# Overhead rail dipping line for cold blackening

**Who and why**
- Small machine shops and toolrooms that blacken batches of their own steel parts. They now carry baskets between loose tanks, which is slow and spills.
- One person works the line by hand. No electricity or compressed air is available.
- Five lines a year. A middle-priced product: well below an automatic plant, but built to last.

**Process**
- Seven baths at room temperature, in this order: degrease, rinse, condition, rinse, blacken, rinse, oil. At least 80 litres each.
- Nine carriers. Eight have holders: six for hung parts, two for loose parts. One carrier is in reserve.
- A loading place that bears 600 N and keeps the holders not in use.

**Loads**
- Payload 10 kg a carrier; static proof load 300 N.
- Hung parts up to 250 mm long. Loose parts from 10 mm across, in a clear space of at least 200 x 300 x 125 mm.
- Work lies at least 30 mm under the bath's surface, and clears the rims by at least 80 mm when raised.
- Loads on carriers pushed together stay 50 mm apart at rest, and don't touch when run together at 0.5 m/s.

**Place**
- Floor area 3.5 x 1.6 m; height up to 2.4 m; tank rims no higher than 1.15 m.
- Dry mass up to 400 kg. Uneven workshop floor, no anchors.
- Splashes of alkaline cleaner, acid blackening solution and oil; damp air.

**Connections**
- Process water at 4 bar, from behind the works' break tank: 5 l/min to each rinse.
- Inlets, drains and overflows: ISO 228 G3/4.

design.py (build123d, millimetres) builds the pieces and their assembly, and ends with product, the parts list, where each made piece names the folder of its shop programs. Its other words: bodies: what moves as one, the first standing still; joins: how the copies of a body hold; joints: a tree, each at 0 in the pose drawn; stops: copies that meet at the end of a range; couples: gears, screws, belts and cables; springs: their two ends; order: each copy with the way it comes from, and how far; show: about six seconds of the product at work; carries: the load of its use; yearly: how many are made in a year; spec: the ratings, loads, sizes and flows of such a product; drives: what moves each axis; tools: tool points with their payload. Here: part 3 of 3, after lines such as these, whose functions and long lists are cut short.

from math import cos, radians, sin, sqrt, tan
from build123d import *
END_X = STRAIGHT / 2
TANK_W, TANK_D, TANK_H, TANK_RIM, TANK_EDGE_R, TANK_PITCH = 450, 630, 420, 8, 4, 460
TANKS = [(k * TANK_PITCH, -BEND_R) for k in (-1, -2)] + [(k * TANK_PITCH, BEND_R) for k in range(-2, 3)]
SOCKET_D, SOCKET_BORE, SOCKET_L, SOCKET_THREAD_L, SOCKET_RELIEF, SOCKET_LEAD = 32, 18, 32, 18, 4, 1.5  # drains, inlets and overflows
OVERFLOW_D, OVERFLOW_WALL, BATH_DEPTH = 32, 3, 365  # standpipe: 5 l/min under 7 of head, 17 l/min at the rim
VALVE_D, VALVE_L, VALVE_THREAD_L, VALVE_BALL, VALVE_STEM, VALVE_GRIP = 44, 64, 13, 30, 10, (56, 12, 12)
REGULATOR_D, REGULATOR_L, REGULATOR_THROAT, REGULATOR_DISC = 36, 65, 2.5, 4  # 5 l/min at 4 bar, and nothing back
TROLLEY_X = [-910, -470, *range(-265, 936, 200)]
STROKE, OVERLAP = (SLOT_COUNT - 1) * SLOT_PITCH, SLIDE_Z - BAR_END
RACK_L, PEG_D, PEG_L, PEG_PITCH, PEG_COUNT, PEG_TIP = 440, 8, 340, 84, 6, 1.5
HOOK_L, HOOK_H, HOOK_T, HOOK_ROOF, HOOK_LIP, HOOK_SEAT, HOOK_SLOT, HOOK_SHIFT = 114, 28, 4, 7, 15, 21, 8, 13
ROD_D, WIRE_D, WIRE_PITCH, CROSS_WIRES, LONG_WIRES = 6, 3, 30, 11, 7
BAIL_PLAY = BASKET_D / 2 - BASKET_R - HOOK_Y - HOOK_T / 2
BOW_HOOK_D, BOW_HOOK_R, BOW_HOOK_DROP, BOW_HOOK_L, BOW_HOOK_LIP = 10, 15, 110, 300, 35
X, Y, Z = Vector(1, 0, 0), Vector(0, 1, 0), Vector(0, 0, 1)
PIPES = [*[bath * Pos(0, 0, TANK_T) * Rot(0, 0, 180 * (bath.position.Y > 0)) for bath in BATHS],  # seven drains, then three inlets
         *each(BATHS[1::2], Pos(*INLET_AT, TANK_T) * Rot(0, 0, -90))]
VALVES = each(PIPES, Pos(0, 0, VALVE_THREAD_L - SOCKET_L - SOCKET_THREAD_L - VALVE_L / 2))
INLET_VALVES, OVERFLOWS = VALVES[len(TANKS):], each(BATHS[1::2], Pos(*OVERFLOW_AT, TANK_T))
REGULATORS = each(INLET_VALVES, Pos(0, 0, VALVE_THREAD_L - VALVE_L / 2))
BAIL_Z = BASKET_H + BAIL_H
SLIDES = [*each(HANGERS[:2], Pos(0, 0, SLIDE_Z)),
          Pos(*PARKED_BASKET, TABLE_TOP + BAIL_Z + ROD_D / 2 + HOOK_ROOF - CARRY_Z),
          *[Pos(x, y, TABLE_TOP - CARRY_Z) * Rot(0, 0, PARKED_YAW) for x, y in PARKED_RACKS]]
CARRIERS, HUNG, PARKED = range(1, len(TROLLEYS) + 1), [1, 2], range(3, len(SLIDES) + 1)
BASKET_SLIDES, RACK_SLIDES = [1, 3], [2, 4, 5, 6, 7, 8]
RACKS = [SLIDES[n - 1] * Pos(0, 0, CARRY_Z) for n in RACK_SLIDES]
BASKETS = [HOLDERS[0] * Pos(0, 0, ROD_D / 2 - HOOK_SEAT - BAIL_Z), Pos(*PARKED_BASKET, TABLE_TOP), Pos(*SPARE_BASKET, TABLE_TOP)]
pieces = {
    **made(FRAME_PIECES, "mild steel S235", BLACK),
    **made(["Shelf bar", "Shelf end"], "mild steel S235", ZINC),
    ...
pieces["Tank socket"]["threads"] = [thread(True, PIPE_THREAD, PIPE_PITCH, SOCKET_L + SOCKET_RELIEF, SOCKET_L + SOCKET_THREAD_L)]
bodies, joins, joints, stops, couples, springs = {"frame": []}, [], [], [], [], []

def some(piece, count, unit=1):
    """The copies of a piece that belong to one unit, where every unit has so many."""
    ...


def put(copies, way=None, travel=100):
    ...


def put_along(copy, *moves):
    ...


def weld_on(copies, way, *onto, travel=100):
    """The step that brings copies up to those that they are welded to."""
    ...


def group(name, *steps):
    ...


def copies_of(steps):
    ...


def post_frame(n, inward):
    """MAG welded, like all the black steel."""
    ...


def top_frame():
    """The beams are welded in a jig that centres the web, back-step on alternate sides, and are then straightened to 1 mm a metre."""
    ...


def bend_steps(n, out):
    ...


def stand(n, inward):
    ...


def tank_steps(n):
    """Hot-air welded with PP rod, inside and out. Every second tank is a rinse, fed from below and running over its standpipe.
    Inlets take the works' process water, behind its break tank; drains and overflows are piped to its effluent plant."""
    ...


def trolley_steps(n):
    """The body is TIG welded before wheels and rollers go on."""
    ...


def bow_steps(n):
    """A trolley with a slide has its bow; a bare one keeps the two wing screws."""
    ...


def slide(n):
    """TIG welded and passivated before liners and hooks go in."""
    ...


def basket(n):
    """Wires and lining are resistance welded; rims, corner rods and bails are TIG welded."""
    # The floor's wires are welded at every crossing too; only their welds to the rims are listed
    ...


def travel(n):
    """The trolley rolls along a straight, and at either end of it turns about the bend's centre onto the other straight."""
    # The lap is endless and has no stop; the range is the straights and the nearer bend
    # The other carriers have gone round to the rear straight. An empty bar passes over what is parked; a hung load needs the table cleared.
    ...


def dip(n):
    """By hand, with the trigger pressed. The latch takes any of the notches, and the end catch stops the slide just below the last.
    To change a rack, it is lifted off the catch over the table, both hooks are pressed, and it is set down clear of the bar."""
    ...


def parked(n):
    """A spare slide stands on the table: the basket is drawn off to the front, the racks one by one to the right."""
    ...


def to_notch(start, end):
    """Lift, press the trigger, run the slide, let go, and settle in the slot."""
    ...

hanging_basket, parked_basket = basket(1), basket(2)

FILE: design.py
order = [
    post_frame(1, X), put("@post 1"), post_frame(2, -X), put("@post 2", X),
    *[group(f"brace {n}", put(f"Cross brace-{n}"), put(some("Brace sleeve", 3, n), way, 30)) for n, way in ((1, Y), (2, -Y))],
    put("@brace 2", Y), put("Brace spacer-1", -Y), put("@brace 1", -Y),
    put([*some("Brace bolt", 4), "Crossing bolt-1"], -Y), put(some("Brace nut", 5), Y, 30),
    group("shelf", put("Shelf bar-1"), weld_on("Shelf end-1", -X, "Shelf bar-1"), weld_on("Shelf end-2", X, "Shelf bar-1")),
    put("@shelf", Y), put(some("Shelf screw", 2), Y),
    group("centre post", put("Centre post-1"), weld_on("Centre pad-1", -Z, "Centre post-1"), weld_on("Post cap-1", Z, "Centre post-1"),
          weld_on("Post sleeve-7", Y, "Centre post-1")),
    stand(2, -Y), put("@stand 2", Y, 700), put("@centre post", -Y), stand(1, Y), put("@stand 1", -Y, 700),
    put(some("Washer", 6)[::2], -Y), put(some("Stand bolt", 3), -Y, 180), put(some("Washer", 6)[1::2], Y), put(some("Stand nut", 3), Y),
    put(["Front deck-1", "Rear deck-1", "Table top-1"], Z), put(some("Panel screw", 16), Z),
    top_frame(), put("@top frame", Z, 400),
    put(some("Head screw", 4), -Z, 40), put(some("Head nut", 4), Z, 20), put(some("Strut shim", 2), -Y),
    *[step for n, out in ((1, -X), (2, X)) for step in (put(some("Strut bolt", 2, n), out), put(some("Strut nut", 2, n), -out, 30))],
    *bend_steps(1, -X),
    *[step for n in CARRIERS for step in trolley_steps(n)],
    *bend_steps(2, X),
    *slide(1), *slide(2),
    *[step for n in CARRIERS for step in bow_steps(n)],
    hanging_basket, put_along("@basket 1", Z * (HOOK_SEAT - HOOK_LIP + 0.5), X * HOOK_SHIFT, -Z * 60),
    *[step for n in range(1, len(TANKS) + 1) for step in tank_steps(n)],
    basket(3), put("@basket 3", Z), parked_basket, put("@basket 2", Z), slide(3), put_along("@slide 3", -X * HOOK_SHIFT, Z * 40, -Y * 400),
    *[step for n in RACK_SLIDES[1:] for step in (slide(n), put(f"@slide {n}", SLIDES[n - 1].x_axis.direction, 300))],
    *[put_along(f"Buffer bow-{n}", Y * 55 + Z * BOW_HOOK_LIP, Y * 400) for n in PARKED],
]
bodies["basket"] = copies_of([hanging_basket])
bodies["slide 3"] += copies_of([parked_basket])
# The hanging basket's weight keeps its bails behind the hooks' lips; they can slide there as far as their bends
joints.append({"name": "basket", "type": "slide", "on": "slide 1", "moves": "basket", "at": list(BASKETS[0].position + Z * BAIL_Z), "axis": list(Y),
               "range": [-BAIL_PLAY, BAIL_PLAY], "lifts_off": True})
stops += [{"joint": "basket", "at": at, "between": ["Bail-1", hook]} for at, hook in zip((BAIL_PLAY, -BAIL_PLAY), some("Basket hook", 2))]
joins += [[hook, bail, "rests"] for bail in some("Bail", 2, 2) for hook in some("Basket hook", 2, 2)]
joins += [[f"Buffer bow-{n}", "Bow hook-1", "linked"] for n in PARKED]  # the hook runs through the closed window of each
joins += [[wire, "Table top-1", "rests"] for wire in some("Cross wire", CROSS_WIRES, 3)[::CROSS_WIRES - 1]]  # it stands on all its cross wires
TO_LEFT_TANKS = [-2 * TANK_PITCH - x for x in TROLLEY_X]


def flow(source, sink, bar, bore, valve=None):
    shutting = {"open": {f"valve {valve}": 90}, "shut": {f"valve {valve}": 0}} if valve else {}
    return {"of": "water", "bar": bar, "in": list(source), "out": list(sink), "bore": bore, **shutting}


product = {
    "name": "Overhead rail dipping line",
    "yearly": 5,
    "pieces": pieces,
    "bodies": bodies,
    "joins": joins,
    "joints": [*map(travel, CARRIERS), *map(dip, HUNG), *map(parked, PARKED), *joints],
    "stops": stops,
    "couples": couples,
    "springs": springs,
    "drives": [],  # the operator pushes and lifts: the line has no motor, supply, cable or board
    "tools": [{"on": "Basket bar-1", "at": list(BASKETS[0].position), "payload_kg": 10},
              {"on": "Rack bar-1", "at": list(RACKS[0].position), "payload_kg": 10}],
    "carries": [{"on": some("Long wire", LONG_WIRES), "newtons": 100}, {"on": some("Rack peg", PEG_COUNT), "newtons": 100},
                {"on": some("Tank floor", 4) + some("Rinse floor", 3), "newtons": 6500}, {"on": ["Table top-1"], "newtons": 600}],
    "order": order,
    "show": [
        *to_notch(0, -STROKE), *to_notch(-STROKE, 0),
        {"move": {"travel 1.slide": -END_X - TROLLEY_X[0]}, "seconds": 0.4, "steady": True},
        {"move": {"travel 1.turn": -180, "travel 2.slide": TO_LEFT_TANKS[1], **{f"travel {n}.slide": -200 for n in CARRIERS[2:]}}, "seconds": 1.8, "steady": True},
        {"move": {"travel 1.slide": TO_LEFT_TANKS[0]}, "seconds": 0.4, "steady": True},
        *to_notch(0, -STROKE),
    ],
    "spec": {
        "grams": 320000,
        "size": [3046, 1380, 2090],
        "mates": [["Valve body-1", "G3/4"], ["Flow regulator-1", "G3/4"], [f"Tank socket-{len(PIPES) + 1}", "G3/4"]],
        "loads": [{"on": "Basket bar-1", "newtons": 300, "way": [0, 0, -1]}, {"on": "Rack bar-1", "newtons": 300, "way": [0, 0, -1]}],  # proof load
        "flows": [  # a drain under its bath, a rinse inlet, and its overflow
            flow(PIPES[0].position - Z * 3, VALVES[0].position - Z * (VALVE_L / 2 - 3), 0.04, 15, valve=1),
            flow(REGULATORS[0].position - Z * (REGULATOR_L - 3), PIPES[len(TANKS)].position - Z * 3, 4, REGULATOR_THROAT, valve=len(TANKS) + 1),
            flow(OVERFLOWS[0].position + Z * (BATH_DEPTH - 3), OVERFLOWS[0].position - Z * (SOCKET_L + SOCKET_THREAD_L - 3), 0.04, 15),
        ],
    },
}
